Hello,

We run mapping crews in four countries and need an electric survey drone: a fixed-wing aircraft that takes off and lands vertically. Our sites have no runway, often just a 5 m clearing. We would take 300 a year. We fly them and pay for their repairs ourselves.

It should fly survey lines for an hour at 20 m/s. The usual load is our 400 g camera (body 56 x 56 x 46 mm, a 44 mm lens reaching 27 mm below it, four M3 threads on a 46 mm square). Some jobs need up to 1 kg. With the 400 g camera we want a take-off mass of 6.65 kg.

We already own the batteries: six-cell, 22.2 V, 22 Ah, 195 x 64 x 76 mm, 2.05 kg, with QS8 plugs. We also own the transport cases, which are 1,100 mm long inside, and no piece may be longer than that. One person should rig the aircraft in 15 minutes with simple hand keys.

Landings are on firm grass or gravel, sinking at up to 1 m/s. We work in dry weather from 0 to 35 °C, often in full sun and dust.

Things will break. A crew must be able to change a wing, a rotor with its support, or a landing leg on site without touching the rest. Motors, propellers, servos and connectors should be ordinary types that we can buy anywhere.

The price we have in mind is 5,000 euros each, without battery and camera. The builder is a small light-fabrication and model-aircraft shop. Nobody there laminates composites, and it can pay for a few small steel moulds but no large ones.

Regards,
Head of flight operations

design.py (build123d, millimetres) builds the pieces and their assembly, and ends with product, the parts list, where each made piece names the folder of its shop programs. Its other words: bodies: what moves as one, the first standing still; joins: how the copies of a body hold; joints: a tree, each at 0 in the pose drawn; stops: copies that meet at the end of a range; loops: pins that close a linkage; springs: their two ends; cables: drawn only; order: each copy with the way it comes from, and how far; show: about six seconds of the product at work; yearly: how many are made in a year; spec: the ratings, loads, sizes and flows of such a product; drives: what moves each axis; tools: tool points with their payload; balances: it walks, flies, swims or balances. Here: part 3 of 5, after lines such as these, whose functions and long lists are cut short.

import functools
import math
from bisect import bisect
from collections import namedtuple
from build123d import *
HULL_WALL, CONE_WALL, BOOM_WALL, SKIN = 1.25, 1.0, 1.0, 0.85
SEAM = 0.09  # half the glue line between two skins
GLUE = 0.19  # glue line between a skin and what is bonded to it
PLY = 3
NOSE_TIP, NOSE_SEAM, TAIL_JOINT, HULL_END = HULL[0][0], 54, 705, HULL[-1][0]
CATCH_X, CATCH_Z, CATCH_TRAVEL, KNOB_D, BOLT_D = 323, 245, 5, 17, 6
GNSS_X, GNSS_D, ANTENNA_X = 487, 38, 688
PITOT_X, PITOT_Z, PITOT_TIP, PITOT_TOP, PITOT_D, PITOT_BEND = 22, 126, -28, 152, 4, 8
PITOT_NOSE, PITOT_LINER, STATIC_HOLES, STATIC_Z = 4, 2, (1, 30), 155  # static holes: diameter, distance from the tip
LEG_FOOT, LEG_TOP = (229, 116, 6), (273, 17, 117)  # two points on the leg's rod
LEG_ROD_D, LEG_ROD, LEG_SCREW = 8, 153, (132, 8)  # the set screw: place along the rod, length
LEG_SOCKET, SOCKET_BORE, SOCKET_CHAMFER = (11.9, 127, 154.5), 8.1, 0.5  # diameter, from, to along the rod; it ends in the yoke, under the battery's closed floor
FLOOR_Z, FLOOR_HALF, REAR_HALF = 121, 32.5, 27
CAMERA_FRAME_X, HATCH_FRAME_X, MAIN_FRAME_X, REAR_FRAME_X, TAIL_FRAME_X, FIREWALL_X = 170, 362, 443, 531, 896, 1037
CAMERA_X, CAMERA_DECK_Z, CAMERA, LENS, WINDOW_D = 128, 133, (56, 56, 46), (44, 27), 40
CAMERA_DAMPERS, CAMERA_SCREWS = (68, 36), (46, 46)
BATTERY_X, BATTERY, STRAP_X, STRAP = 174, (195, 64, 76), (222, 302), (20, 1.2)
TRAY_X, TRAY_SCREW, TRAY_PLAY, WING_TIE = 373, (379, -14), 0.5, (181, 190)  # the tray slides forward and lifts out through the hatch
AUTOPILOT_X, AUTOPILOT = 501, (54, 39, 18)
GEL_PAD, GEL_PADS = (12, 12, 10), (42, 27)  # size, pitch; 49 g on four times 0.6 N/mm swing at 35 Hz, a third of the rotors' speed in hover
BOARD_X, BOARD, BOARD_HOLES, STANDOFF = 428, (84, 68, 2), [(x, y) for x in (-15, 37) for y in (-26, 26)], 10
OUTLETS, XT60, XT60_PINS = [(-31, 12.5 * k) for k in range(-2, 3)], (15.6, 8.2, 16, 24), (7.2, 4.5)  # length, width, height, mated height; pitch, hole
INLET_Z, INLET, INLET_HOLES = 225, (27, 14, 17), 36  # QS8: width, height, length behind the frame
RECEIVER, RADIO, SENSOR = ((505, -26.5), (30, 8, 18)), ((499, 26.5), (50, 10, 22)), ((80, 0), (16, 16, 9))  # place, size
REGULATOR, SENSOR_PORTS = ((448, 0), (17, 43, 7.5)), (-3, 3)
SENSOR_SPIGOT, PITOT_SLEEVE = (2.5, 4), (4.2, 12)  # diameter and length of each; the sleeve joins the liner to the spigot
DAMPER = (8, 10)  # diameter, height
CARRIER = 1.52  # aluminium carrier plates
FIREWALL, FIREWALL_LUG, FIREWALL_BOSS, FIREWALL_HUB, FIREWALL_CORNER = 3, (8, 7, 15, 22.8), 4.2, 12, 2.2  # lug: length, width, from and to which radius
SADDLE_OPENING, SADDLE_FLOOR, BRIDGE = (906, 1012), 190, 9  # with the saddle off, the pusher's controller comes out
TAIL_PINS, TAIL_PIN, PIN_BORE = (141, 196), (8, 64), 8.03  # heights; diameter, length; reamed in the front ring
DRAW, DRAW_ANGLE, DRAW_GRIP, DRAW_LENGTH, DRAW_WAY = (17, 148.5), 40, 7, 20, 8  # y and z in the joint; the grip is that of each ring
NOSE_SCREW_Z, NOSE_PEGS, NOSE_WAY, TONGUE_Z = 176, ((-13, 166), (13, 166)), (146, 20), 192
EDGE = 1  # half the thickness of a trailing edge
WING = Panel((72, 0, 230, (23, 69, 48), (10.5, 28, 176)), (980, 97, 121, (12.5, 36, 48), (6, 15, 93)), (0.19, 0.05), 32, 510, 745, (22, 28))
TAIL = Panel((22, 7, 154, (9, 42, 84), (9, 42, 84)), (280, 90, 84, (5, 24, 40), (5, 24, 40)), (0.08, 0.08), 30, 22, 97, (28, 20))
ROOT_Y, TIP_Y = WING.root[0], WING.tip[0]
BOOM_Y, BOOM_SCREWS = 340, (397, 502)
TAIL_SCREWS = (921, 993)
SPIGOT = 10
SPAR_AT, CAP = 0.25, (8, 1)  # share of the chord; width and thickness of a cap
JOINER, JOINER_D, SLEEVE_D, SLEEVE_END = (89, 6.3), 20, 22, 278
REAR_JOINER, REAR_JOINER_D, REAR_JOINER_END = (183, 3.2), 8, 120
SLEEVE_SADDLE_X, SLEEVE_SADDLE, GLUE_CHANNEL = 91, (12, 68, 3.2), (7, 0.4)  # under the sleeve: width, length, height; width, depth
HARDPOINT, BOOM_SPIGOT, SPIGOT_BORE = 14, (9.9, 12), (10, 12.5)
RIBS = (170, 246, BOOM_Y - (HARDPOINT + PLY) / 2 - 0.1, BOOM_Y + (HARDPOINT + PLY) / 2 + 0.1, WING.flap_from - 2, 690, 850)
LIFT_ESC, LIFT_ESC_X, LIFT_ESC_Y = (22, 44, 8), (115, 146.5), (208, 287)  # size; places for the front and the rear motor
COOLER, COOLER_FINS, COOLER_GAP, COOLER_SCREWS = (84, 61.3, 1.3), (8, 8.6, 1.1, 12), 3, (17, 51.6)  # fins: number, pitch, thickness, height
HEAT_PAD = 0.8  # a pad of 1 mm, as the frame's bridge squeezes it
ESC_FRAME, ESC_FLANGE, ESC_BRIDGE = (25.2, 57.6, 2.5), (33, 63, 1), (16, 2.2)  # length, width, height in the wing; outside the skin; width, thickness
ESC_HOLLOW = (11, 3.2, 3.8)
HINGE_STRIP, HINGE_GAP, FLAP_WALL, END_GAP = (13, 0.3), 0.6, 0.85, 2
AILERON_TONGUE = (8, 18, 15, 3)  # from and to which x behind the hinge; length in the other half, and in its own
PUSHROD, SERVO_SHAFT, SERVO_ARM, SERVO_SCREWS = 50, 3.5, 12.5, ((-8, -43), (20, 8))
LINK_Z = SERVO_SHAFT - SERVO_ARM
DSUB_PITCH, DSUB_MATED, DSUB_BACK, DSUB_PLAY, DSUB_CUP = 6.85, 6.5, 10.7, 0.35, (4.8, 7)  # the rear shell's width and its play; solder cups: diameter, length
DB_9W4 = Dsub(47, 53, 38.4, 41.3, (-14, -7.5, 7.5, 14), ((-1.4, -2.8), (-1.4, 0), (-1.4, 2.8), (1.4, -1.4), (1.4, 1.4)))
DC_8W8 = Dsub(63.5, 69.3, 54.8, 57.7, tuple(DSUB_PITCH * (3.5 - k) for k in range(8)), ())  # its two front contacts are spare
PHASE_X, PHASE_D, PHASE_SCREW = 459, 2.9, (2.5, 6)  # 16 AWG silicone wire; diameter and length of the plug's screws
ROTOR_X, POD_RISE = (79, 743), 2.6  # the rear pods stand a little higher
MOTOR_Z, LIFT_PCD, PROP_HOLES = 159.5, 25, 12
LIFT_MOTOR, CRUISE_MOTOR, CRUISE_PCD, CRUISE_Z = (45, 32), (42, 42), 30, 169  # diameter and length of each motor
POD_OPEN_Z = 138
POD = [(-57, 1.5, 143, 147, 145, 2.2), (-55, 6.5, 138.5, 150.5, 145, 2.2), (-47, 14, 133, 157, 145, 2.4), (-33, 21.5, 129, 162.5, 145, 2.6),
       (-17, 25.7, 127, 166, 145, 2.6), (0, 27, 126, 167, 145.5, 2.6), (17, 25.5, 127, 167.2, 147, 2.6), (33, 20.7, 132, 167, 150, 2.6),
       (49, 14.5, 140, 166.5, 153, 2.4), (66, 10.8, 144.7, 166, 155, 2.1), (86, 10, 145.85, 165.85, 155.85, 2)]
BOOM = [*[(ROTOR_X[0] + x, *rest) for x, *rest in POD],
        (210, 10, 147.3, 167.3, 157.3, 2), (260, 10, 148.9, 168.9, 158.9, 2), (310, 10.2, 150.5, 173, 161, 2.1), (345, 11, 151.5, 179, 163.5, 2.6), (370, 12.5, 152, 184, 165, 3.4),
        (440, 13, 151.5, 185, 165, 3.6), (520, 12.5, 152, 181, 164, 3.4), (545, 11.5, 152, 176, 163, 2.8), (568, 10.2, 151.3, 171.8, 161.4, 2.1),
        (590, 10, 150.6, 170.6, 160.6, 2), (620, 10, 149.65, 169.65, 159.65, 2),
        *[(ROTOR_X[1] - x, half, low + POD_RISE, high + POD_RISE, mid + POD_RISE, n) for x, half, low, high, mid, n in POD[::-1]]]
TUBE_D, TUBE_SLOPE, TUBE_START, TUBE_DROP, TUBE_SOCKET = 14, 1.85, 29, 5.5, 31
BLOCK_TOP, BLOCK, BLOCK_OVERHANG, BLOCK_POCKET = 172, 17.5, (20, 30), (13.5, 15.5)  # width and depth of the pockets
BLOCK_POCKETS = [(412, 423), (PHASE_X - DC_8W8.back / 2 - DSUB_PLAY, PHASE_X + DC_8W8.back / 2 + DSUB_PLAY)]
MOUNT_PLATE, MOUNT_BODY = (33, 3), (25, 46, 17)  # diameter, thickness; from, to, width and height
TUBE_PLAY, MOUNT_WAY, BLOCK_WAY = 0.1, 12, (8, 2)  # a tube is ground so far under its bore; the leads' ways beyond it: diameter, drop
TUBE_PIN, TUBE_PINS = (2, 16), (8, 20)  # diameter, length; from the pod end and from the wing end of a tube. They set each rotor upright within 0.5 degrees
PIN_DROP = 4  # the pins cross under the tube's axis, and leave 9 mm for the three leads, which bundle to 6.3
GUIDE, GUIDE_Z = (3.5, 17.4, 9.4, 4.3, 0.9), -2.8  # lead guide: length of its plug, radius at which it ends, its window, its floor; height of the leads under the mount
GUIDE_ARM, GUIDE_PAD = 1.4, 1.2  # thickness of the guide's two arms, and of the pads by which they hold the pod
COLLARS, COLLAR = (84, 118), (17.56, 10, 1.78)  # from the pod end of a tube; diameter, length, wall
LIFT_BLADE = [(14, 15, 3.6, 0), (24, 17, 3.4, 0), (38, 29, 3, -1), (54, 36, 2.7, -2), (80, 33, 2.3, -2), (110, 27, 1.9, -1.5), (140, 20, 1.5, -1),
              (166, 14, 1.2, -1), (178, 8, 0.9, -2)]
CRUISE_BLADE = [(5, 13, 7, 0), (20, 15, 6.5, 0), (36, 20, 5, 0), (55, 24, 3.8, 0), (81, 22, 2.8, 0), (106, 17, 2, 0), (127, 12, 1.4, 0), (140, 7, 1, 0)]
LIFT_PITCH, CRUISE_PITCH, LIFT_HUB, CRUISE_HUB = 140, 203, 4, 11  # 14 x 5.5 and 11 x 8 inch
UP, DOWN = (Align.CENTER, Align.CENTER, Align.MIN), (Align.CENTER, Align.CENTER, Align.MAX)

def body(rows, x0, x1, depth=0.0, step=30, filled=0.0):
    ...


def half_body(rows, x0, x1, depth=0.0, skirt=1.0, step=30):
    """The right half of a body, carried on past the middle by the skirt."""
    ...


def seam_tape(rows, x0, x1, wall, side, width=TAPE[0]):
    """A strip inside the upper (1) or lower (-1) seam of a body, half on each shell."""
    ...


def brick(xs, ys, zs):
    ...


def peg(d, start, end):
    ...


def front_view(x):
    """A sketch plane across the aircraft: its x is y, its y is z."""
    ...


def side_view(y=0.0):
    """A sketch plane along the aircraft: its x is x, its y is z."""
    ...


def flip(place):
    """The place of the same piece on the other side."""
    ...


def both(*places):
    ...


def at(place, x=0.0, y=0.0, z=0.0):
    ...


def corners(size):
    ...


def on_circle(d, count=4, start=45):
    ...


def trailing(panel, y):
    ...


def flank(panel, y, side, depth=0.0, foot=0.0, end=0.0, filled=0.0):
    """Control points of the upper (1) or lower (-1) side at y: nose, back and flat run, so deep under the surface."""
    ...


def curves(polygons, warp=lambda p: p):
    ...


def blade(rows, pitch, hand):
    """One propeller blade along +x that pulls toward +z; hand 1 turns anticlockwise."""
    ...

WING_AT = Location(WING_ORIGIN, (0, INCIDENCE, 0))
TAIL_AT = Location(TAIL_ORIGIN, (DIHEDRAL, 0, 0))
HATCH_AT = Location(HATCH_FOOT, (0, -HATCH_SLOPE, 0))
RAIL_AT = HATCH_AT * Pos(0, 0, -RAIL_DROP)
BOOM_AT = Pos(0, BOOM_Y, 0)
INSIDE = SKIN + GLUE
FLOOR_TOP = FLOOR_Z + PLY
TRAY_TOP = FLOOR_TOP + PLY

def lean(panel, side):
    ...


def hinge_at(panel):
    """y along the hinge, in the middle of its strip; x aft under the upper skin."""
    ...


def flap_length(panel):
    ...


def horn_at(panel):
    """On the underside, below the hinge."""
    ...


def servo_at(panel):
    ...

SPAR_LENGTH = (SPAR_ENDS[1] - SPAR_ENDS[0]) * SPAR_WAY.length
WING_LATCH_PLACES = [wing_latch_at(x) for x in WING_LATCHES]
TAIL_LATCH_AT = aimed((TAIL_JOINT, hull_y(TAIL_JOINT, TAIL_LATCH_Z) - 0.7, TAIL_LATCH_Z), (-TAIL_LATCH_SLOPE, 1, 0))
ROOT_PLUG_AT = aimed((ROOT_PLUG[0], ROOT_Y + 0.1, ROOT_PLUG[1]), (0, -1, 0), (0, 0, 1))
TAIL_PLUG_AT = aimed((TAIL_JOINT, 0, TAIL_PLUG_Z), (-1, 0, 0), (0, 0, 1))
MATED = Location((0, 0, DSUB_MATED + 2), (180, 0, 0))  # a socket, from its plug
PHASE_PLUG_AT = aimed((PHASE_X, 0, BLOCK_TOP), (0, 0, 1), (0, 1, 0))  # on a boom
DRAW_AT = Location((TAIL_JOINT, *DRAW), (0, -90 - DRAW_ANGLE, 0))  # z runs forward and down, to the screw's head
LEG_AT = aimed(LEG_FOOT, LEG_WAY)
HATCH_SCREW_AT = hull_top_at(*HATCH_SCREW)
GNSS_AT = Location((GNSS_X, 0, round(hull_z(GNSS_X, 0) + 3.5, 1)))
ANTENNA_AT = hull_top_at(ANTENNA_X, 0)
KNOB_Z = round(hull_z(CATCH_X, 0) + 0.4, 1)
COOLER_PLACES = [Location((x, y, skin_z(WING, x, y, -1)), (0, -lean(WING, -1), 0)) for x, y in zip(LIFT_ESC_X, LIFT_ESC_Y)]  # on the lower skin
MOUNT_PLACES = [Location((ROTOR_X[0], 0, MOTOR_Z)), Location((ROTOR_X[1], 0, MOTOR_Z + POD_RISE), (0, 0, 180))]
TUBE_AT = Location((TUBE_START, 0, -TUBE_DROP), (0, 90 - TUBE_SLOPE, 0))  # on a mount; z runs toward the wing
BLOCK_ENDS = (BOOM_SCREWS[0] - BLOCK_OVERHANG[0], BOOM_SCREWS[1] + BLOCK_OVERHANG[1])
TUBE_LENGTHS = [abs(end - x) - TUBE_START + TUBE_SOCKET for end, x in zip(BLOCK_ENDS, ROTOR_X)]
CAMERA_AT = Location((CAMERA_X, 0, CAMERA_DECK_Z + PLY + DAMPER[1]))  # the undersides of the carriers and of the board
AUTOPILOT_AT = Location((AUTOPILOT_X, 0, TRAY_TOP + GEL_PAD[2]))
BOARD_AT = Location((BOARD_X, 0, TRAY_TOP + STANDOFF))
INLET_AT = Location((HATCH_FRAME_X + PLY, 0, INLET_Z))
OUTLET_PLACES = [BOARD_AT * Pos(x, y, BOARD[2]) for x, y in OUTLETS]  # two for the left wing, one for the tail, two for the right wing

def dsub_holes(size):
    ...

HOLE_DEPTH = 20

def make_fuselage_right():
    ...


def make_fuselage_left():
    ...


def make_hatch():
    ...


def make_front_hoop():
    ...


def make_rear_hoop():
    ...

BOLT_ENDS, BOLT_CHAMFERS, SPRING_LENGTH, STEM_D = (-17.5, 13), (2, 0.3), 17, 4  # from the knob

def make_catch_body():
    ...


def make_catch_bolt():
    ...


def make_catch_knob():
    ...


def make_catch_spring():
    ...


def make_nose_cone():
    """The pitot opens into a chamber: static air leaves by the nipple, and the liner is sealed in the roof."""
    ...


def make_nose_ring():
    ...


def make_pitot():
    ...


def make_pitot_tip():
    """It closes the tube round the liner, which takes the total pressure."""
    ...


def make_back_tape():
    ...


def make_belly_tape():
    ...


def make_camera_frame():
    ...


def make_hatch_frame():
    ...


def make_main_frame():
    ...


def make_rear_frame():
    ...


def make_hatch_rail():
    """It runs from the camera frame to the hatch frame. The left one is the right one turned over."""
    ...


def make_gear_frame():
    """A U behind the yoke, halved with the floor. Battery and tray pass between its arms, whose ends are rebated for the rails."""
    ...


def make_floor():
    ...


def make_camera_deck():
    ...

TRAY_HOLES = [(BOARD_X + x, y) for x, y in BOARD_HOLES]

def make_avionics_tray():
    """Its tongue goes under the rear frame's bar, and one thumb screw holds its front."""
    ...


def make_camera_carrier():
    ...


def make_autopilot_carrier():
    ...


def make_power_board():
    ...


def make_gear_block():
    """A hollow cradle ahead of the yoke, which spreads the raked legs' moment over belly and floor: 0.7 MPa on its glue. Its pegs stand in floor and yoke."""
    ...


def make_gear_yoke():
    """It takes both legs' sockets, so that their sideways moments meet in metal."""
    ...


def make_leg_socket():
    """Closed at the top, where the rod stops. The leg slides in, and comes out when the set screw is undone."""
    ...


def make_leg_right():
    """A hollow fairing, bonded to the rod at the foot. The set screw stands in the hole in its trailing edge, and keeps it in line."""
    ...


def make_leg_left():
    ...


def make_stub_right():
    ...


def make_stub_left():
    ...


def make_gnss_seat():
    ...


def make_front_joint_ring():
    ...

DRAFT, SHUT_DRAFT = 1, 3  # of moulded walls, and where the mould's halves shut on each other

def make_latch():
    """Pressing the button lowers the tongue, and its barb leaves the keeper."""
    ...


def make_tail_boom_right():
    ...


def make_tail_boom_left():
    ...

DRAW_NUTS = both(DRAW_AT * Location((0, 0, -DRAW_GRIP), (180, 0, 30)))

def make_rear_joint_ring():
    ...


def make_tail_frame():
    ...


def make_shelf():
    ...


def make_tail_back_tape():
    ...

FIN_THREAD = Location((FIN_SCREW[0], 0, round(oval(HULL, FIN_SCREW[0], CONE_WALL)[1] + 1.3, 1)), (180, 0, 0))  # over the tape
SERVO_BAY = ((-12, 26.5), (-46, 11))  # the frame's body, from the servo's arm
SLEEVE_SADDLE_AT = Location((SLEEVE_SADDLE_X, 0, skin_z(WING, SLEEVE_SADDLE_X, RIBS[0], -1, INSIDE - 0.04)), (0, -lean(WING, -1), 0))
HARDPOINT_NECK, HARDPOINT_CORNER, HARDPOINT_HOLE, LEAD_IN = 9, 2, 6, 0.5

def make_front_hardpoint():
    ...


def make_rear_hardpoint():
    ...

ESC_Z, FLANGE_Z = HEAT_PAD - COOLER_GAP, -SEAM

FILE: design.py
def controller_frame_blank():
    """Collar, flange and bridge, still solid."""
    (length, width, high), (wide, thick) = ESC_FRAME, ESC_BRIDGE
    with BuildPart() as blank:
        for size, corner, top, taper in (((length, width), 2, high, DRAFT), ((length, width), 2, -COOLER_GAP, DRAFT),
                                         (ESC_FLANGE[:2], 4, FLANGE_Z - ESC_FLANGE[2], DRAFT), ((length, wide), 0.6, ESC_Z + LIFT_ESC[2] + thick, SHUT_DRAFT)):
            with BuildSketch(Plane.XY.offset(FLANGE_Z)):
                RectangleRounded(*size, corner)
            extrude(amount=abs(top - FLANGE_Z), dir=(0, 0, top - FLANGE_Z), taper=taper)
    return blank.part


def controller_frame_cores():
    """The controller's window, a hollow between the screws at each end, and the screws' pilot holes."""
    with BuildPart() as cores:
        with BuildSketch(Plane.XY.offset(-COOLER_GAP)):
            RectangleRounded(LIFT_ESC[0] + 0.7, LIFT_ESC[1] + 0.7, 1)
        extrude(amount=HEAT_PAD + LIFT_ESC[2], taper=DRAFT)
        with BuildSketch(Plane.XY.offset(-COOLER_GAP)):
            with GridLocations(0, COOLER_SCREWS[1] - 0.4, 1, 2):
                RectangleRounded(*ESC_HOLLOW[:2], 1)
        extrude(amount=ESC_HOLLOW[2], taper=DRAFT)
        with Locations(*[(x, y, -COOLER_GAP) for x, y in corners(COOLER_SCREWS)]):
            Cylinder(0.85, COOLER_GAP + ESC_FRAME[2], align=UP)
    return cores.part


def make_controller_frame():
    """Bonded in the lower skin from outside. Its collar holds the cooling plate off the skin, and its bridge presses the controller on the plate."""
    with BuildPart() as part:
        add(controller_frame_blank())
        add(controller_frame_cores(), mode=Mode.SUBTRACT)
    return part.part


# ---------------------------------------------------------------- control surfaces and their linkage
def underside(panel, x, depth=0.0):
    """Height of a panel's lower surface at x from the hinge, in the hinge's coordinates."""
    y = panel.flap_from
    edge = at(hinge_at(panel).inverse(), trailing(panel, y), y, -EDGE)
    wedge = math.radians(lean(panel, 1) + lean(panel, -1))
    return edge.Z - (edge.X - x) * math.tan(wedge) + depth / math.cos(wedge)


def flap_section(panel):
    """Outline and hollow. The slot takes the hinge strip; the bevel gives room for the downward throw."""
    y, top, slot = panel.flap_from, INSIDE + HINGE_STRIP[1] / 2, HINGE_STRIP[1] / 2 + GLUE
    upper, lower = (at(hinge_at(panel).inverse(), trailing(panel, y), y, z) for z in (EDGE, -EDGE))
    bevel, wedge = math.tan(math.radians(panel.throws[1] + lean(panel, 1) + 3)), math.tan(math.radians(lean(panel, 1) + lean(panel, -1)))
    chin = (HINGE_GAP - bevel * (underside(panel, 0) + top)) / (1 + bevel * wedge)
    x0, x1, deep = HINGE_STRIP[0] / 2 + 0.2 + FLAP_WALL, upper.X - 3, HINGE_STRIP[0] / 2 + 0.2
    outline = [(HINGE_GAP, top), (HINGE_GAP, slot), (deep, slot), (deep, -slot), (HINGE_GAP, -slot), (HINGE_GAP, -top),
               (chin, underside(panel, chin)), (lower.X, lower.Z), (upper.X, top)]
    hollow = [(x0, top - FLAP_WALL), (x0, -slot - FLAP_WALL), (HINGE_GAP + 1.2, -slot - FLAP_WALL), (chin + 0.5, underside(panel, chin + 0.5, FLAP_WALL)),
              (x1, underside(panel, x1, FLAP_WALL)), (x1, top - FLAP_WALL)]
    return [[(round(x, 2), round(z, 2)) for x, z in points] for points in (outline, hollow)]


def hinge_spar_section(panel):
    top = -HINGE_STRIP[1] / 2 - 0.05
    return [(round(x, 2), round(z, 2)) for x, z in ((-6.4, top), (-6.4, underside(panel, -6.4, INSIDE)), (-2, underside(panel, -2, INSIDE)), (-2, top))]


def strip(length, outline, hollow=None):
    """A length of one section, about the middle of y."""
    with BuildPart() as part:
        with BuildSketch(side_view()):
            Polygon(*outline, align=None)
            if hollow:
                Polygon(*hollow, align=None, mode=Mode.SUBTRACT)
        extrude(amount=length / 2, both=True)
    return part.part


def aileron_tongue(depth):
    """A section that lies so deep under the aileron's surfaces."""
    (x0, x1, *_), top = AILERON_TONGUE, INSIDE + HINGE_STRIP[1] / 2 - depth
    return [(x0, top), (x0, underside(WING, x0, depth)), (x1, underside(WING, x1, depth)), (x1, top)]


AILERON_HALF = flap_length(WING) / 2


def make_aileron_left_half():
    """Printed in two halves, which a tongue, the horn's foot and the hinge strip join"""
    *_, reach, root = AILERON_TONGUE
    with BuildPart() as part:
        with Locations((0, -AILERON_HALF / 2, 0)):
            add(strip(AILERON_HALF, *flap_section(WING)))
        with Locations((0, -root / 2, 0)):
            add(strip(root, aileron_tongue(FLAP_WALL / 2)))
        with Locations((0, reach / 2, 0)):
            add(strip(reach, aileron_tongue(FLAP_WALL + 0.12)))
    return part.part


def make_aileron_right_half():
    with BuildPart() as part:
        with Locations((0, AILERON_HALF / 2, 0)):
            add(strip(AILERON_HALF, *flap_section(WING)))
    return part.part


def make_ruddervator():
    return strip(flap_length(TAIL), *flap_section(TAIL))


def hinge_length(panel):
    return flap_length(panel) - 2 * SPIGOT + 2


def make_wing_hinge_spar():
    return strip(hinge_length(WING), hinge_spar_section(WING))


def make_tail_hinge_spar():
    return strip(hinge_length(TAIL), hinge_spar_section(TAIL))


def hinge_strip(panel):
    with BuildPart() as part:
        Box(HINGE_STRIP[0], hinge_length(panel), HINGE_STRIP[1])
    return part.part


def make_aileron_hinge():
    return hinge_strip(WING)


def make_ruddervator_hinge():
    return hinge_strip(TAIL)


def make_horn():
    with BuildPart() as part:
        with BuildSketch(side_view()):
            Polygon((8, -1), (1.4, LINK_Z + 2), (1.4, LINK_Z - 2), (8, LINK_Z + 2.5), (21, -1), align=None)
            with Locations((0, LINK_Z)):
                Circle(2.6)
                Circle(1.1, mode=Mode.SUBTRACT)
        extrude(amount=1, both=True)
        with BuildSketch(Plane.XY.offset(-0.06)):
            with Locations((15, 0)):
                RectangleRounded(15, 14, 2)
        extrude(amount=-1.2)
    return part.part


SERVO, SERVO_FLANGE = (30, 35, 10), 1.5  # length, height along its shaft, thickness


def servo_plate(z, thick):
    (x0, x1), (y0, y1) = SERVO_BAY
    with BuildPart() as part:
        with BuildSketch(Plane.XY.offset(z)):
            with Locations(((x0 + x1) / 2, (y0 + y1) / 2)):
                RectangleRounded(x1 - x0 + 6, y1 - y0 + 6, 4)
        extrude(amount=-thick)
    return part.part


@functools.cache
def make_servo_frame_right():
    (x0, x1), (y0, y1) = SERVO_BAY
    roof = SERVO[2] - SERVO_FLANGE
    with BuildPart() as part:
        with BuildSketch(Plane.XY.offset(-1)):
            with Locations(((x0 + x1) / 2, (y0 + y1) / 2)):
                RectangleRounded(x1 - x0, y1 - y0, 2)
        extrude(amount=roof + 1.9)
        add(servo_plate(-0.06, SERVO_FLANGE - 0.06))
        add([brick((-6.1, SERVO[0] - 5.9), (-4.1 - SERVO[1], -3.9), (-2, roof)), brick((-1, 19), (-34, -9), (0, 12)),
             brick((-10.6, 16), (-4, 9.5), (-2, 12)), brick((-3, 15), (y0 - 1, -38), (0.5, 12))], mode=Mode.SUBTRACT)
        add([peg(1.7, (x, y, -2), (x, y, 6)) for x, y in SERVO_SCREWS], mode=Mode.SUBTRACT)
    return part.part


def make_servo_frame_left():
    return mirror(make_servo_frame_right(), Plane.XZ)


SERVO_COVER = 1.2


@functools.cache
def make_servo_cover_right():
    z = -SERVO_FLANGE - SERVO_COVER
    with BuildPart() as part:
        add(servo_plate(-SERVO_FLANGE, SERVO_COVER))
        with BuildSketch(side_view()):
            with Locations((6, z + 0.5)):
                Ellipse(20.5, 13.5)
            split(bisect_by=Plane(origin=(0, z + 0.5), z_dir=(0, -1, 0)))
            split(bisect_by=Plane(origin=(8, 0), z_dir=(-1, 0, 0)))
        extrude(amount=4.8, both=True)
        with BuildSketch(side_view()):
            with Locations((6, z + 0.5)):
                Ellipse(19.3, 12.4)
            split(bisect_by=Plane(origin=(13, 0), z_dir=(-1, 0, 0)))
        extrude(amount=3.7, both=True, mode=Mode.SUBTRACT)
        add([brick((10, 32), (-2.5, 2.5), (-4, 0)), *(peg(2.4, (x, y, 0), (x, y, -4)) for x, y in SERVO_SCREWS)], mode=Mode.SUBTRACT)
    return part.part


def make_servo_cover_left():
    return mirror(make_servo_cover_right(), Plane.XZ)


# ================================================================ booms
def boom_body(depth=0.0, skirt=1.0):
    """The right half of a boom's fairing: front pod, shaft and rear pod."""
    xs = (BOOM[0][0] + 1.1 * depth, ROTOR_X[0] + POD[-1][0], ROTOR_X[1] - POD[-1][0], BOOM[-1][0] - 1.1 * depth)
    front, shaft, rear = (half_body(BOOM, a, b, depth, skirt, step) for a, b, step in zip(xs, xs[1:], (7, 16, 7)))
    return shaft.fuse(front, rear)


def boom_seat():
    """From the side: the wing's underside, which the fairing is routed to."""
    y = BOOM_Y - 13
    points = [at(WING_AT, p.X - 0.4, y, p.Z - 0.3) for edge in curves(flank(WING, y, -1))[:2] for p in (edge @ (k / 4) for k in range(4))]
    points = [(p.X, p.Z) for p in points]
    with BuildSketch() as seat:
        with BuildLine():
            Spline(*points[:5], (points[7][0], BLOCK_TOP + 0.2), tangents=((0, -1), (1, 0)))
            Polyline((points[7][0], BLOCK_TOP + 0.2), (600, BLOCK_TOP + 0.2), (600, 200), (points[0][0], 200), points[0])
        make_face()
    return seat.sketch


BOOM_HOLES = [(tuple(at(place, x, y * (1 if place.position.X < BOOM_SCREWS[0] else -1), 12)), (0, 0, -1), 6.2)
              for place in MOUNT_PLACES for x, y in on_circle(LIFT_PCD) if y > 0]


@functools.cache
def make_boom_half_right():
    with BuildPart() as part:
        add(boom_body())
        add(boom_body(BOOM_WALL, 2), mode=Mode.SUBTRACT)
        add(brick((0, 900), (SEAM + 0.001, 50), (POD_OPEN_Z, 200)), mode=Mode.INTERSECT)
        extrude(side_view() * boom_seat(), 30, both=True, mode=Mode.SUBTRACT)
        add([peg(d, start, Vector(start) + Vector(way) * HOLE_DEPTH) for start, way, d in BOOM_HOLES], mode=Mode.SUBTRACT)
    return part.part


def make_boom_half_left():
    return mirror(make_boom_half_right(), Plane.XZ)


def make_boom_tape():
    reach = TUBE_START + COLLARS[1] + COLLAR[1]
    return seam_tape(BOOM, ROTOR_X[0] + reach, ROTOR_X[1] - reach, BOOM_WALL, -1, 9)


def drilled(place, d, depth):
    """What a twist drill takes out along -z of a place."""
    return [place * peg(d, (0, 0, 3), (0, 0, -depth)), place * Solid.make_cone(d / 2, 0, 0.3 * d, Plane((0, 0, -depth), z_dir=(0, 0, -1)))]

MOUNT_SOCKET = TUBE_AT * Pos(0, 0, MOUNT_BODY[1] - TUBE_START)
MOUNT_BORES = [(MOUNT_SOCKET, TUBE_D, MOUNT_BODY[1] - TUBE_START), (MOUNT_SOCKET, MOUNT_WAY, MOUNT_BODY[1] - MOUNT_BODY[0] + 0.5)]
BLOCK_SOCKETS = [place * TUBE_AT * Location((0, 0, length - TUBE_SOCKET), (180, 0, 0)) for place, length in zip(MOUNT_PLACES, TUBE_LENGTHS)]
BLOCK_WAYS = [(place * Pos(BLOCK_WAY[1], 0, 0), BLOCK_WAY[0], abs(end - x) + 0.5) for place, end, x in zip(BLOCK_SOCKETS, BLOCK_ENDS, BLOCK_POCKETS[1])]
BLOCK_BORES = [*[(place, TUBE_D, TUBE_SOCKET) for place in BLOCK_SOCKETS], *BLOCK_WAYS]
MOUNT_PIN = TUBE_AT * Location((PIN_DROP, 0, TUBE_PINS[0]), (90, 0, 0))
BLOCK_PINS = [place * TUBE_AT * Location((PIN_DROP, 0, length - TUBE_PINS[1]), (90, 0, 0)) for place, length in zip(MOUNT_PLACES, TUBE_LENGTHS)]
PHASE_SCREWS = [(PHASE_X + y, 0) for _, y in dsub_holes(DC_8W8)]
MOUNT_CHAMFER, MOUNT_HOLES, BLOCK_CHAMFER, POCKET_CORNER = 1.2, (3.4, 10), 2, 3.5


def mount_outline():
    with BuildSketch() as outline:
        Circle(MOUNT_PLATE[0] / 2)
        Rectangle(MOUNT_BODY[1], MOUNT_BODY[2], align=(Align.MIN, Align.CENTER))
        fillet(outline.vertices().filter_by_position(Axis.X, 5, 20), 5)
    return outline.sketch


def make_motor_mount():
    with BuildPart() as part:
        extrude(mount_outline(), MOUNT_PLATE[1], dir=(0, 0, 1))
        add(brick(MOUNT_BODY[:2], (-MOUNT_BODY[2] / 2, MOUNT_BODY[2] / 2), (MOUNT_PLATE[1] - MOUNT_BODY[2], 1)))
        chamfer(part.edges().group_by(Axis.Z)[-1], MOUNT_CHAMFER)
        with Locations(*on_circle(LIFT_PCD)):
            Cylinder(MOUNT_HOLES[0] / 2, 8, mode=Mode.SUBTRACT)
        Cylinder(MOUNT_HOLES[1] / 2, 8, mode=Mode.SUBTRACT)
        add([cut for bore in MOUNT_BORES for cut in drilled(*bore)], mode=Mode.SUBTRACT)
        with Locations(MOUNT_PIN):
            Cylinder(TUBE_PIN[0] / 2, MOUNT_BODY[2] + 2, mode=Mode.SUBTRACT)
    return part.part


def make_lead_guide():
    """A plug in the mount, with a trough that carries the motor's three leads side by side under the plate, 1.8 clear of the bell's rim.

    Two arms centre the pod on the motor. They give lengthwise as the fairing warms.
    """
    plug, end, wide, high, floor = GUIDE
    xs, zs, across = (end, MOUNT_BODY[0] - 0.05), (-high - floor, -0.1), (-LIFT_MOTOR[0], LIFT_MOTOR[0])
    lining, hollow = (Pos(0, 0, -MOTOR_Z) * body(POD, 0, MOUNT_BODY[1], BOOM_WALL + GLUE + depth, 7) for depth in (0, GUIDE_PAD))
    with BuildPart() as arms:
        add(brick(xs, across, zs))
        add(hollow, mode=Mode.SUBTRACT)
        add(brick(((sum(xs) - GUIDE_ARM) / 2, (sum(xs) + GUIDE_ARM) / 2), across, zs))
        add(lining, mode=Mode.INTERSECT)
    with BuildPart() as part:
        add(TUBE_AT * peg(MOUNT_WAY - 0.15, (0, 0, -plug - 1), (0, 0, -0.5)))
        split(bisect_by=Plane.XY.offset(floor - high), keep=Keep.BOTTOM)
        add([brick(xs, (-MOUNT_WAY / 2 - 0.3, MOUNT_WAY / 2 + 0.3), zs), arms.part])
        with BuildSketch(front_view(end)):
            RectangleRounded(wide, 2 * high, 1.4)
        extrude(amount=TUBE_START, mode=Mode.SUBTRACT)
    return part.part


BLOCK_THREAD = 11.5


def make_boom_block():
    width, depth = BLOCK_POCKET
    with BuildPart() as part:
        add(brick(BLOCK_ENDS, (-BLOCK / 2, BLOCK / 2), (BLOCK_TOP - BLOCK, BLOCK_TOP)))
        chamfer(part.edges().filter_by(Axis.X).group_by(Axis.Z)[0], BLOCK_CHAMFER)
        with Locations(*[(x, 0, BLOCK_TOP) for x in BOOM_SCREWS]):
            Cylinder(BOOM_SPIGOT[0] / 2, BOOM_SPIGOT[1], align=UP)
        chamfer(part.edges().group_by(Axis.Z)[-1], LEAD_IN)
        with BuildSketch(Plane.XY.offset(BLOCK_TOP)):
            for x0, x1 in BLOCK_POCKETS:
                with Locations(((x0 + x1) / 2, 0)):
                    RectangleRounded(x1 - x0, width, POCKET_CORNER)
        extrude(amount=-depth, mode=Mode.SUBTRACT)
        with Locations(*[(x, y, BLOCK_TOP) for x, y in PHASE_SCREWS]):
            Cylinder(PHASE_SCREW[0] / 2, BLOCK / 2, align=DOWN, mode=Mode.SUBTRACT)  # M2.5
        with Locations(*[(x, 0, BLOCK_TOP + BOOM_SPIGOT[1]) for x in BOOM_SCREWS]):
            Cylinder(2.5, BOOM_SPIGOT[1] + 6, align=DOWN, mode=Mode.SUBTRACT)  # M5
        add([cut for bore in BLOCK_BORES for cut in drilled(*bore)], mode=Mode.SUBTRACT)
        with Locations(*BLOCK_PINS):
            Cylinder(TUBE_PIN[0] / 2, BLOCK + 2, mode=Mode.SUBTRACT)
    return part.part


def make_boom_collar():
    with BuildPart() as part:
        Cylinder(COLLAR[0] / 2, COLLAR[1])
        Cylinder(COLLAR[0] / 2 - COLLAR[2], COLLAR[1], mode=Mode.SUBTRACT)
    return part.part


def make_propeller_plate():
    with BuildPart() as part:
        with BuildSketch():
            SlotOverall(PROP_HOLES + 11, 13)
            Circle(2.1, mode=Mode.SUBTRACT)
            with GridLocations(PROP_HOLES, 0, 2, 1):
                Circle(1.7, mode=Mode.SUBTRACT)
        extrude(amount=-CARRIER)
    return part.part


# ================================================================ bought parts
def tube(outside, inside, length, bottom=0.0):
    with BuildPart() as part:
        Cylinder(outside / 2, length, align=UP)
        Cylinder(inside / 2, length - bottom, align=UP, mode=Mode.SUBTRACT)
    return part.part


def boom_tube(length):
    with BuildPart() as part:
        add(tube(TUBE_D - TUBE_PLAY, TUBE_D - 2, length))
        with Locations((PIN_DROP, 0, TUBE_PINS[0]), (PIN_DROP, 0, length - TUBE_PINS[1])):
            Cylinder(TUBE_PIN[0] / 2 + 0.02, TUBE_D, rotation=(90, 0, 0), mode=Mode.SUBTRACT)
    return part.part


def case(length, width, height, radius=2.0):
    with BuildPart() as part:
        with BuildSketch():
            RectangleRounded(length, width, radius)
        extrude(amount=height)
        chamfer(part.edges().group_by(Axis.Z)[-1], min(radius / 2, 1))
    return part.part


# An outrunner hangs from z = 0: size, shaft, bearings, slots, poles, width of a tooth, wall of the steel can, hole circle and thread of its base.
Motor = namedtuple("Motor", "size shaft bearing slots poles tooth can circle thread")
LIFT = Motor(LIFT_MOTOR, 4, (9, 4), 18, 24, 2.2, 1, LIFT_PCD, 3)
CRUISE = Motor(CRUISE_MOTOR, 5, (13, 4), 12, 14, 3.4, 1.6, CRUISE_PCD, 4)
MOTOR_BASE = 6
MOTOR_SHOULDER = 0.6  # width of the step on a shaft that leads the thrust into the inner ring of the bearing next to the propeller


def stack(motor):
    """Top, height and outside radius of the laminations."""
    return -MOTOR_BASE - 3.5, motor.size[1] - MOTOR_BASE - 12.5, motor.size[0] / 2 - motor.can - 1.8


@functools.cache
def stator(motor):
    top, height, radius = stack(motor)
    length = motor.size[1] - 6
    with BuildPart() as part:
        Cylinder((motor.circle + motor.thread) / 2 + 3, MOTOR_BASE, align=DOWN)
        chamfer(part.edges().sort_by(Axis.Z)[-1], 0.8)
        Cylinder(motor.bearing[0] / 2 + 2, length, align=DOWN)
        with BuildSketch(Plane.XY.offset(top)):
            Circle(radius)
            Circle(radius - 1.2, mode=Mode.SUBTRACT)
            with PolarLocations(radius, motor.slots, 180 / motor.slots):
                Rectangle(4, 1.4, mode=Mode.SUBTRACT)
            Circle(10)
            with PolarLocations((radius + 8.4) / 2, motor.slots):
                Rectangle(radius - 9.6, motor.tooth)
        extrude(amount=-height)
        Cylinder(motor.bearing[0] / 2 - 1, length, align=DOWN, mode=Mode.SUBTRACT)
        with Locations(*[(0, 0, z + motor.bearing[1] / 2) for z in bearing_heights(motor)]):
            Cylinder(motor.bearing[0] / 2, motor.bearing[1], mode=Mode.SUBTRACT)
        Cylinder(motor.bearing[0] / 2, 2.5, align=DOWN, mode=Mode.SUBTRACT)
        with Locations(*on_circle(motor.circle)):
            Cylinder(motor.thread / 2, MOTOR_BASE, align=DOWN, mode=Mode.SUBTRACT)
    return part.part


def make_cruise_stator():
    """Its base is a cross, so that air passes to the winding."""
    with BuildPart() as part:
        add(stator(CRUISE))
        with BuildSketch():
            Circle(CRUISE_MOTOR[0] / 2)
            Circle(11, mode=Mode.SUBTRACT)
            for angle in (45, 135):
                Rectangle(2 * CRUISE_MOTOR[0], 2 * FIREWALL_BOSS, rotation=angle, mode=Mode.SUBTRACT)
        extrude(amount=-MOTOR_BASE, mode=Mode.SUBTRACT)
    return part.part


def bearing_heights(motor):
    return -2 - motor.bearing[1], 6 - motor.size[1]


def winding(motor):
    top, height, radius = stack(motor)
    with BuildPart() as part:
        with BuildSketch(Plane.XY.offset(top + 2)):
            Circle(radius - 1.4)
            Circle(10.1, mode=Mode.SUBTRACT)
            with PolarLocations(radius / 2 + 6, motor.slots, 180 / motor.slots):
                Rectangle(radius - 10, 0.6, mode=Mode.SUBTRACT)
        extrude(amount=-height - 4)
        add(stator(motor), mode=Mode.SUBTRACT)
    return part.part


def bell(motor):
    (d, high), (top, height, _) = motor.size, stack(motor)
    bore, shaft, step, seat = d / 2 - motor.can, motor.shaft / 2 - 0.02, motor.shaft / 2 + MOTOR_SHOULDER, bearing_heights(motor)[1] - 0.02
    with BuildPart() as part:
        with BuildSketch(Plane.XZ):
            Polygon((0, -0.8), (0, -high), (10, -high), (11, 1.5 - high), (d / 2 - 2, 2 - high), (d / 2, 4.5 - high), (d / 2, top + 2.5), (bore, top + 2.5),
                    (bore, 5 - high), (d / 2 - 3, 4 - high), (10, 4 - high), (9, 5.5 - high), (step, 5.5 - high), (step, seat), (shaft, seat), (shaft, -1.9),
                    (motor.shaft / 2 + 1, -1.9), (motor.shaft / 2 + 1, -0.8), align=None)
        revolve(axis=Axis.Z)
        with BuildSketch(Plane.XY.offset(top)):
            with PolarLocations(bore - 0.6, motor.poles):
                Rectangle(1.6, 2.2 * d / motor.poles)
            Circle(d / 2 - 0.5, mode=Mode.INTERSECT)
        extrude(amount=-height)
        with BuildSketch(Plane.XY.offset(-high)):
            with PolarLocations(d / 4 + 4, 6, 30):
                SlotOverall(10, 6, rotation=90)
        extrude(amount=5, mode=Mode.SUBTRACT)
    return part.part


def make_lift_bell():
    with BuildPart() as part:
        add(bell(LIFT))
        with Locations((0, 0, -LIFT_MOTOR[1])):
            Cylinder(1.98, 3, align=DOWN)
            with GridLocations(PROP_HOLES, 0, 2, 1):
                Cylinder(1.5, 6, align=UP, mode=Mode.SUBTRACT)
    return part.part


CRUISE_SEAT, CRUISE_SHAFT = CRUISE_MOTOR[1] + 5, 22


def make_cruise_bell():
    with BuildPart() as part:
        add(bell(CRUISE))
        with Locations((0, 0, -CRUISE_MOTOR[1])):
            Cylinder(9, CRUISE_SEAT - CRUISE_MOTOR[1], align=DOWN)
        with Locations((0, 0, -CRUISE_SEAT)):
            Cylinder(3, CRUISE_SHAFT, align=DOWN)  # M6
        chamfer(part.edges().sort_by(Axis.Z)[0], 0.6)
    return part.part


def lift_propeller(hand):
    """It hangs from the top of its hub, at z = 0."""
    one = Pos(0, 0, -LIFT_HUB / 2) * blade(LIFT_BLADE, LIFT_PITCH, hand)
    with BuildPart() as part:
        with BuildSketch():
            SlotOverall(40, 18)
        extrude(amount=-LIFT_HUB)
        add([one, Rot(0, 0, 180) * one])
        Cylinder(2, 12, mode=Mode.SUBTRACT)
        with GridLocations(PROP_HOLES, 0, 2, 1):
            Cylinder(1.6, 12, mode=Mode.SUBTRACT)
    return part.part


def make_cruise_propeller():
    one = Pos(0, 0, -CRUISE_HUB / 2) * blade(CRUISE_BLADE, CRUISE_PITCH, 1)
    with BuildPart() as part:
        Cylinder(11, CRUISE_HUB, align=DOWN)
        add([one, Rot(0, 0, 180) * one])
        Cylinder(3.05, CRUISE_HUB, align=DOWN, mode=Mode.SUBTRACT)
    return part.part


def make_servo_case():
    """Its shaft is z; the arm's middle is at z = 0."""
    with BuildPart() as part:
        with BuildSketch(Plane.XY.offset(-4)):
            with Locations((SERVO[0] / 2 - 6, 0)):
                RectangleRounded(SERVO[0], SERVO[2], 1)
        extrude(amount=-SERVO[1])
        with Locations((0, 0, -4)):
            Cylinder(3, 6, align=DOWN, mode=Mode.SUBTRACT)
    return part.part


def make_servo_output():
    with BuildPart() as part:
        with BuildSketch():
            Circle(3.8)
            Polygon((0, -3.5), (SERVO_ARM, -2.2), (SERVO_ARM, 2.2), (0, 3.5), align=None)
            with Locations((SERVO_ARM, 0)):
                Circle(2.3)
                Circle(1.05, mode=Mode.SUBTRACT)
        extrude(amount=1, both=True)
        Cylinder(3.8, 3.8, align=DOWN)
        Cylinder(2.96, 9.9, align=DOWN)  # 25-tooth spline, 5.9 across
        Cylinder(2.2, 2.4, align=UP)
    return part.part


CLEVIS = 16


def make_clevis():
    with BuildPart() as part:
        with BuildSketch(side_view()):
            with Locations((3.5, 0)):
                SlotOverall(11.5, 4.5)
        extrude(amount=3, both=True)
        add(peg(4, (7, 0, 0), (CLEVIS, 0, 0)))
        add([brick((-3, 7), (-1.15, 1.15), (-3, 3)), peg(1.92, (0, -4, 0), (0, 4, 0)), peg(2, (8.5, 0, 0), (CLEVIS, 0, 0))], mode=Mode.SUBTRACT)
    return part.part


def dsub(plug, size=DB_9W4):
    """The back of its flange is at z = 0, and it mates toward +z."""
    def shell(more):
        with BuildSketch() as outline:
            Trapezoid(size.front + 2 * more, 8 + 2 * more, 80, rotation=-90)
            fillet(outline.vertices(), 2 + more)
        return outline.sketch

    power = [(0, y) for y in size.power]
    with BuildPart() as part:
        with BuildSketch():
            RectangleRounded(12.5, size.flange, 1)
            with Locations(*dsub_holes(size)):
                Circle(1.5, mode=Mode.SUBTRACT)
        extrude(amount=1)
        with BuildSketch():
            RectangleRounded(DSUB_BACK, size.back, 2.5)
        extrude(amount=-4)
        for points, d in ((power, DSUB_CUP[0]), (size.signal, 1.6)):
            for point in points:
                with Locations(point):
                    Cylinder(d / 2, DSUB_CUP[1], align=DOWN)
        extrude(shell(0.55 if plug else 0), 7, dir=(0, 0, 1))
        if plug:
            extrude(Pos(0, 0, 1) * shell(0.1), 7, dir=(0, 0, 1), mode=Mode.SUBTRACT)
        with Locations(*[(x, y, 1) for x, y in power]):
            Cylinder(1.8 if plug else 1.85, 6.5 if not plug else 5.5, align=UP, mode=Mode.ADD if plug else Mode.SUBTRACT)
    return part.part


def connector(size, low, high, nose=None, mouth=None):
    """A block between two heights, with a nose that reaches from one height to another, or a mouth that is open between two."""
    with BuildPart() as part:
        add(brick((-size[0] / 2, size[0] / 2), (-size[1] / 2, size[1] / 2), (low, high)))
        if nose:
            add(brick((-nose[0] / 2, nose[0] / 2), (-nose[1] / 2, nose[1] / 2), nose[2]))
        if mouth:
            add(brick((-mouth[0] / 2, mouth[0] / 2), (-mouth[1] / 2, mouth[1] / 2), mouth[2]), mode=Mode.SUBTRACT)
    return part.part


def make_battery_inlet():
    """QS8 panel plug; its flange lies behind the frame."""
    wide, high = INLET[0] / 2, INLET[1] / 2
    with BuildPart() as part:
        add([brick((0, 5), (-INLET_HOLES / 2 - 4, INLET_HOLES / 2 + 4), (-high - 1, high + 1)), brick((-PLY, INLET[2]), (-wide, wide), (-high, high))])
        add([brick((-PLY, 11), (1.2 - wide, wide - 1.2), (1.2 - high, high - 1.2)), *(peg(3, (0, y, 0), (5, y, 0)) for y in (-INLET_HOLES / 2, INLET_HOLES / 2))],
            mode=Mode.SUBTRACT)
    return part.part


def make_battery_plug():
    wide, high = INLET[0] / 2, INLET[1] / 2
    with BuildPart() as part:
        add([brick((-PLY - 20, -PLY), (-wide, wide), (-high, high)), brick((-PLY - 1, 10.5), (1.18 - wide, wide - 1.18), (1.18 - high, high - 1.18))])
    return part.part


def xt60(plug):
    """The outlet stands on the board, and the plug in it; two bevelled corners key them."""
    def shell(less):
        with BuildSketch() as outline:
            Rectangle(XT60[0] - 2 * less, XT60[1] - 2 * less)
            chamfer(outline.vertices().group_by(Axis.X)[0], 2.5 - 0.6 * less)
        return outline.sketch

    *_, seam, top = XT60
    with BuildPart() as part:
        extrude(Pos(0, 0, seam * plug) * shell(0), top - seam if plug else seam)
        extrude(Pos(0, 0, seam) * shell(0.78 if plug else 0.8), -7.5 if plug else -8, mode=Mode.ADD if plug else Mode.SUBTRACT)
        if not plug:
            with GridLocations(XT60_PINS[0], 0, 2, 1):
                Cylinder(XT60_PINS[1] / 2 - 0.1, BOARD[2] + 1, align=DOWN)
    return part.part


def make_strap():
    with BuildPart() as part:
        with BuildSketch(front_view(0)):
            with Locations((0, FLOOR_Z + (PLY + BATTERY[2]) / 2)):
                RectangleRounded(2 * FLOOR_HALF + 2 * STRAP[1], PLY + BATTERY[2] + 2 * STRAP[1], STRAP[1])
                Rectangle(2 * FLOOR_HALF, PLY + BATTERY[2], mode=Mode.SUBTRACT)
        extrude(amount=STRAP[0] / 2, both=True)
    return part.part


def make_camera():
    with BuildPart() as part:
        add(case(*CAMERA, 4))
        Cylinder(LENS[0] / 2, LENS[1], align=DOWN)
        with Locations((0, 0, -LENS[1])):
            Cone(17, 13, 3, align=UP, mode=Mode.SUBTRACT)
        with Locations(*corners(CAMERA_SCREWS)):
            Cylinder(1.5, 5, align=UP, mode=Mode.SUBTRACT)
    return part.part


def make_gnss():
    with BuildPart() as part:
        Cylinder(GNSS_D / 2, 9, align=UP)
        fillet(part.edges().sort_by(Axis.Z)[-1], 5)
    return part.part


def make_antenna():
    with BuildPart() as part:
        with BuildSketch(Plane.XY.offset(0.03)):
            SlotOverall(26, 12)
        extrude(amount=4)
        fillet(part.edges().group_by(Axis.Z)[-1], 3)
    return part.part


def make_airspeed_sensor():
    with BuildPart() as part:
        add(case(*SENSOR[1]))
        add([peg(SENSOR_SPIGOT[0], (0, y, 5), (-SENSOR[1][0] / 2 - SENSOR_SPIGOT[1], y, 5)) for y in SENSOR_PORTS])
    return part.part


def make_pitot_sleeve():
    """Silicone tube of 1.6 bore, as it is stretched over the sensor's spigot and over the end of the liner."""
    with BuildPart() as part:
        add(tube(PITOT_SLEEVE[0], PITOT_LINER, PITOT_SLEEVE[1]))
        Cylinder(SENSOR_SPIGOT[0] / 2 - 0.02, SENSOR_SPIGOT[1], align=UP, mode=Mode.SUBTRACT)
    return part.part


def make_heat_pad():
    with BuildPart() as part:
        with BuildSketch():
            RectangleRounded(*LIFT_ESC[:2], 2)
        extrude(amount=HEAT_PAD)
    return part.part


def make_damper():
    with BuildPart() as part:
        Cylinder(DAMPER[0] / 2, DAMPER[1], align=UP)
        with Locations((0, 0, 2), (0, 0, DAMPER[1] - 2)):
            Cylinder(1.5, 4, mode=Mode.SUBTRACT)
    return part.part


def make_standoff():
    with BuildPart() as part:
        with BuildSketch():
            RegularPolygon(2.75, 6, major_radius=False)
            Circle(1.5, mode=Mode.SUBTRACT)
        extrude(amount=STANDOFF)
    return part.part


def make_foot():
    with BuildPart() as part:
        Sphere(LEG_FOOT[2])
        Cylinder(LEG_ROD_D / 2 + 1.2, 6.9, align=UP)
        Cylinder(LEG_ROD_D / 2, 7, align=UP, mode=Mode.SUBTRACT)
    return part.part


def screw(d, length, head_d, head_h, socket=0.0, dome=False):
    with BuildPart() as part:
        Cylinder(head_d / 2, head_h, align=UP)
        if dome:
            fillet(part.edges().sort_by(Axis.Z)[-1], 0.8 * head_h)
        else:
            chamfer(part.edges().sort_by(Axis.Z)[-1], 0.4)
        Cylinder(d / 2, length, align=DOWN)
        chamfer(part.edges().sort_by(Axis.Z)[0], 0.12 * d)
        if socket:
            with BuildSketch(Plane.XY.offset(head_h)):
                RegularPolygon(socket / 2, 6, major_radius=False)
            extrude(amount=-0.6 * head_h, mode=Mode.SUBTRACT)
    return part.part


def button_screw(length):
    return screw(3, length, 5.7, 1.65, 2, dome=True)


def cap_screw(d, length):
    return screw(d, length, {4: 7, 5: 8.5}[d], d, d - 1)


def set_screw(length):
    with BuildPart() as part:
        Cylinder(1.5, length, align=DOWN)
        chamfer(part.edges().sort_by(Axis.Z)[0], 0.5)
        with BuildSketch():
            RegularPolygon(0.75, 6, major_radius=False)
        extrude(amount=-2, mode=Mode.SUBTRACT)
    return part.part


def countersunk_screw(length):
    with BuildPart() as part:
        Cone(1.5, 3.36, 1.86, align=DOWN)
        Cylinder(1.5, length, align=DOWN)
        chamfer(part.edges().sort_by(Axis.Z)[0], 0.3)
        with BuildSketch():
            RegularPolygon(1, 6, major_radius=False)
        extrude(amount=-1.1, mode=Mode.SUBTRACT)
    return part.part


def thumb_screw(length):
    with BuildPart() as part:
        add(screw(4, length, 8, 4))
        with PolarLocations(4.1, 16):
            Cylinder(0.45, 4, align=UP, mode=Mode.SUBTRACT)
    return part.part


def make_nut():
    with BuildPart() as part:
        with BuildSketch():
            RegularPolygon(3.5, 6, major_radius=False)
            Circle(2, mode=Mode.SUBTRACT)
        extrude(amount=3.2)
    return part.part


def tapping_screw(length):
    with BuildPart() as part:
        Cylinder(2.1, 1.8, align=UP)
        fillet(part.edges().sort_by(Axis.Z)[-1], 0.8)
        Cylinder(1.1, length - 1.8, align=DOWN)
        with Locations((0, 0, 1.8 - length)):
            Cone(0.2, 1.1, 1.8, align=DOWN)
        with Locations((0, 0, 1.8)):
            Box(2.2, 0.5, 2, mode=Mode.SUBTRACT)
            Box(0.5, 2.2, 2, mode=Mode.SUBTRACT)
    return part.part


def make_locknut():
    with BuildPart() as part:
        with BuildSketch():
            RegularPolygon(5, 6, major_radius=False)
        extrude(amount=5.2)
        Cylinder(4.7, 7, align=UP)
        chamfer(part.edges().sort_by(Axis.Z)[-1], 0.7)
        Cylinder(3, 7, align=UP, mode=Mode.SUBTRACT)
    return part.part


def rod(d, length, lead):
    with BuildPart() as part:
        Cylinder(d / 2, length, align=UP)
        chamfer(part.edges().filter_by(GeomType.CIRCLE), lead)
    return part.part


def make_spar_cap():
    with BuildPart() as part:
        Box(SPAR_LENGTH - 0.5, *CAP, align=(Align.MIN, Align.CENTER, Align.CENTER))
    return part.part


def make_insert():
    with BuildPart() as part:
        Cylinder(2.5, 6, align=DOWN)
        Cylinder(2, 6, align=DOWN, mode=Mode.SUBTRACT)
    return part.part


def make_pushrod():
    with BuildPart() as part:
        Cylinder(1, PUSHROD - 20, align=DOWN)
    return part.part


# ================================================================ where the copies go
def in_wings(*places):
    return both(*[WING_AT * place for place in places])


def in_tails(*places):
    return both(*[TAIL_AT * place for place in places])


def in_booms(*places):
    return both(*[BOOM_AT * place for place in places])


def spots(place, points, z=0.0, over=False):
    """Places on a face; over: turned over, for screws that go in from below."""
    return [place * Location((x, y, z), (180 * over, 0, 0)) for x, y in points]


def across(x, y, z):
    """On a wing: z runs outboard."""
    return Location((x, y, z), (-90, 0, 0))


def aft(x, y, z):
    return Location((x, y, z), (0, 90, 0))


def flaps(panel, frame):
    return both(frame * hinge_at(panel) * Pos(0, END_GAP + flap_length(panel) / 2, 0))


HERE = Location()
LEFT_TAIL = flip(TAIL_AT)
AILERONS, RUDDERVATORS = flaps(WING, WING_AT), flaps(TAIL, TAIL_AT)
SEATS = [WING_AT * servo_at(WING), TAIL_AT * servo_at(TAIL)]
HORNS = [WING_AT * horn_at(WING), TAIL_AT * horn_at(TAIL)]
SERVOS = [seat * across(0, 0, SERVO_SHAFT) for seat in SEATS]
CLEVISES = [*[seat * Pos(0, 0, LINK_Z) for seat in SEATS], *[horn * Location((0, 0, LINK_Z), (0, 0, 180)) for horn in HORNS]]
PLUGS = [*in_wings(ROOT_PLUG_AT), TAIL_PLUG_AT]
SOCKETS = [place * MATED for place in PLUGS]
LATCHES = [*in_wings(*WING_LATCH_PLACES), *both(TAIL_LATCH_AT)]
TUBES = [place * TUBE_AT for place in MOUNT_PLACES]
PLATES, ESC_PLACES = ([place * Pos(0, 0, z) for place in COOLER_PLACES] for z in (-COOLER_GAP, ESC_Z))
SLEEVE_SADDLES = [Pos(0, RIBS[0] + side * (SLEEVE_SADDLE[1] + PLY + 0.4) / 2, 0) * SLEEVE_SADDLE_AT for side in (-1, 1)]
SLEEVE_AT = Location((SENSOR[0][0] - SENSOR[1][0] / 2, SENSOR_PORTS[0], CAMERA_DECK_Z + PLY + 5), (0, -90, 0))
LEG_SCREWS = both(LEG_AT * aft(LEG_ROD_D / 2 + LEG_SCREW[1], 0, LEG_SCREW[0]))
DAMPED = CAMERA_AT, corners(CAMERA_DAMPERS)
PROP_Z, PUSHER_Z = -LIFT_MOTOR[1], -CRUISE_SEAT
PHASE_PLUGS = in_booms(PHASE_PLUG_AT)
PHASE_SOCKETS = [place * MATED for place in PHASE_PLUGS]
PINS = [*[place * MOUNT_PIN for place in MOUNT_PLACES], *BLOCK_PINS]
BOOM_SCREW_LENGTHS, TAIL_SCREW_LENGTHS, NOSE_SCREW_LENGTH, TRAY_SCREW_LENGTH = (25, 16), (35, 30), 8, 10
TRAY_SCREWS = spots(HERE, TRAY_HOLES, FLOOR_TOP + 0.09, over=True)
BATTERY_AT = Pos(BATTERY_X + BATTERY[0] / 2, 0, FLOOR_TOP)

if __name__ == "__main__":
    tapping, latch, hardpoints = tapping_screw(6.5), make_latch(), (make_front_hardpoint(), make_rear_hardpoint())
    assembly = Compound(children=[
        HERE * make_fuselage_left(),  # Fuselage left-1
        HERE * make_fuselage_right(),  # Fuselage right-1
        HATCH_AT * make_hatch(),  # Hatch-1
        HATCH_AT * make_front_hoop(),  # Front hoop-1
        HATCH_AT * make_rear_hoop(),  # Rear hoop-1
        *[place * tapping for place in both(HATCH_SCREW_AT)],  # Hatch screw
        HERE * make_catch_body(),  # Catch body-1
        aft(CATCH_X, 0, CATCH_Z) * make_catch_bolt(),  # Catch bolt-1
        Pos(CATCH_X, 0, KNOB_Z) * make_catch_knob(),  # Catch knob-1
        aft(CATCH_X + BOLT_ENDS[1], 0, CATCH_Z) * make_catch_spring(),  # Catch spring-1
        HERE * make_nose_cone(),  # Nose cone-1
        HERE * make_nose_ring(),  # Nose ring-1
        HERE * make_pitot(),  # Pitot-1
        aft(PITOT_TIP + PITOT_NOSE, 0, PITOT_Z) * make_pitot_tip(),  # Pitot tip-1
        HERE * make_back_tape(),  # Back tape-1
        HERE * make_belly_tape(),  # Belly tape-1
        aft(NOSE_SEAM + 2.5, 0, NOSE_SCREW_Z) * thumb_screw(NOSE_SCREW_LENGTH),  # Nose screw-1
        *[place * make_insert() for place in (aft(NOSE_SEAM - 0.05, 0, NOSE_SCREW_Z), *[Pos(x, 0, SADDLE_FLOOR) for x in TAIL_SCREWS], FIN_THREAD)],  # Insert
        HERE * make_floor(),  # Floor-1
        HERE * make_camera_frame(),  # Camera frame-1
        HERE * make_gear_frame(),  # Gear frame-1
        *[place * make_hatch_rail() for place in (RAIL_AT * Rot(180, 0, 0), RAIL_AT)],  # Hatch rail
        HERE * make_hatch_frame(),  # Hatch frame-1
        HERE * make_main_frame(),  # Main frame-1
        HERE * make_rear_frame(),  # Rear frame-1
        HERE * make_camera_deck(),  # Camera deck-1
        HERE * make_avionics_tray(),  # Avionics tray-1
        Pos(*TRAY_SCREW, TRAY_TOP) * thumb_screw(TRAY_SCREW_LENGTH),  # Tray screw-1
        Location((*TRAY_SCREW, FLOOR_Z), (180, 0, 0)) * make_nut(),  # Tray nut-1
        CAMERA_AT * make_camera_carrier(),  # Camera carrier-1
        CAMERA_AT * Pos(0, 0, CARRIER) * make_camera(),  # Camera-1
        *[place * button_screw(5) for place in spots(CAMERA_AT, corners(CAMERA_SCREWS), over=True)],  # Camera screw
        AUTOPILOT_AT * make_autopilot_carrier(),  # Autopilot carrier-1
        AUTOPILOT_AT * Pos(0, 0, CARRIER) * case(*AUTOPILOT),  # Autopilot-1
        *[place * case(*GEL_PAD, 0.5) for place in spots(AUTOPILOT_AT, corners(GEL_PADS), -GEL_PAD[2])],  # Gel pad
        *[place * make_damper() for place in spots(*DAMPED, -DAMPER[1])],  # Damper
        *[place * button_screw(5) for place in spots(*DAMPED, CARRIER)],  # Carrier screw
        *[place * button_screw(6) for place in spots(*DAMPED, -DAMPER[1] - PLY, over=True)],  # Damper screw
        BOARD_AT * make_power_board(),  # Power board-1
        *[place * xt60(plug=False) for place in OUTLET_PLACES],  # Board outlet
        *[place * xt60(plug=True) for place in OUTLET_PLACES],  # Harness plug
        *[place * make_standoff() for place in spots(BOARD_AT, BOARD_HOLES, -STANDOFF)],  # Standoff
        *[place * button_screw(6) for place in spots(BOARD_AT, BOARD_HOLES, BOARD[2])],  # Board screw
        *[place * countersunk_screw(8) for place in TRAY_SCREWS],  # Standoff screw
        Pos(*REGULATOR[0], TRAY_TOP) * case(*REGULATOR[1]),  # Servo regulator-1
        Pos(*RECEIVER[0], TRAY_TOP) * case(*RECEIVER[1]),  # Receiver-1
        Pos(*RADIO[0], TRAY_TOP) * case(*RADIO[1]),  # Telemetry radio-1
        Pos(*SENSOR[0], CAMERA_DECK_Z + PLY) * make_airspeed_sensor(),  # Airspeed sensor-1
        SLEEVE_AT * make_pitot_sleeve(),  # Pitot sleeve-1
        BATTERY_AT * case(*BATTERY, 4),  # Battery-1
        *[Pos(x, 0, 0) * make_strap() for x in STRAP_X],  # Battery strap
        INLET_AT * make_battery_inlet(),  # Battery inlet-1
        INLET_AT * make_battery_plug(),  # Battery plug-1
        *[place * button_screw(8) for place in both(Location((HATCH_FRAME_X, INLET_HOLES / 2, INLET_Z), (0, -90, 0)))],  # Inlet screw
        HERE * make_gnss_seat(),  # GNSS seat-1
        GNSS_AT * make_gnss(),  # GNSS receiver-1
        ANTENNA_AT * make_antenna(),  # Antenna-1
        HERE * make_gear_block(),  # Gear block-1

        HERE * make_gear_yoke(),  # Gear yoke-1
        flip(LEG_AT) * make_leg_left(),  # Leg left-1
        LEG_AT * make_leg_right(),  # Leg right-1
        *[place * rod(LEG_ROD_D, LEG_ROD, 0.3) for place in both(LEG_AT)],  # Leg rod
        *[place * make_leg_socket() for place in both(LEG_AT * Pos(0, 0, LEG_SOCKET[1]))],  # Leg socket
        *[place * set_screw(LEG_SCREW[1]) for place in LEG_SCREWS],  # Leg screw
        *[place * make_foot() for place in both(LEG_AT)],  # Foot
        WING_AT * make_stub_left(),  # Wing stub left-1
        WING_AT * make_stub_right(),  # Wing stub right-1
        WING_AT * across(JOINER[0], 0.5 - ROOT_Y, JOINER[1]) * tube(SLEEVE_D, JOINER_D + 0.1, 2 * ROOT_Y - 1),  # Fuselage sleeve-1
        WING_AT * across(JOINER[0], 3 - SLEEVE_END, JOINER[1]) * tube(JOINER_D, JOINER_D - 3, 2 * SLEEVE_END - 6),  # Joiner-1
        WING_AT * across(REAR_JOINER[0], -REAR_JOINER_END, REAR_JOINER[1]) * rod(REAR_JOINER_D, 2 * REAR_JOINER_END, 0.8),  # Rear joiner-1
        *[place * dsub(plug=True) for place in PLUGS],  # Plug
        *[place * dsub(plug=False) for place in SOCKETS],  # Socket
        *[place * tapping for plug in PLUGS for place in spots(plug, dsub_holes(DB_9W4), 1)],  # Plug screw
        *[place * tapping for socket in SOCKETS for place in spots(socket, dsub_holes(DB_9W4), 1)],  # Socket screw
        *[place * latch for place in LATCHES],  # Latch
        HERE * make_front_joint_ring(),  # Front joint ring-1
        HERE * make_rear_joint_ring(),  # Rear joint ring-1
        *[aft(TAIL_JOINT - TAIL_PIN[1] / 2, 0, z) * rod(*TAIL_PIN, 0.8) for z in TAIL_PINS],  # Tail pin
        *[place * cap_screw(4, DRAW_LENGTH) for place in both(DRAW_AT * Pos(0, 0, DRAW_GRIP))],  # Draw screw
        *[place * make_nut() for place in DRAW_NUTS],  # Draw nut
        HERE * make_tail_boom_left(),  # Tail boom left-1
        HERE * make_tail_boom_right(),  # Tail boom right-1
        HERE * make_tail_frame(),  # Tail frame-1
        HERE * make_shelf(),  # Shelf-1
        HERE * make_tail_back_tape(),  # Tail back tape-1
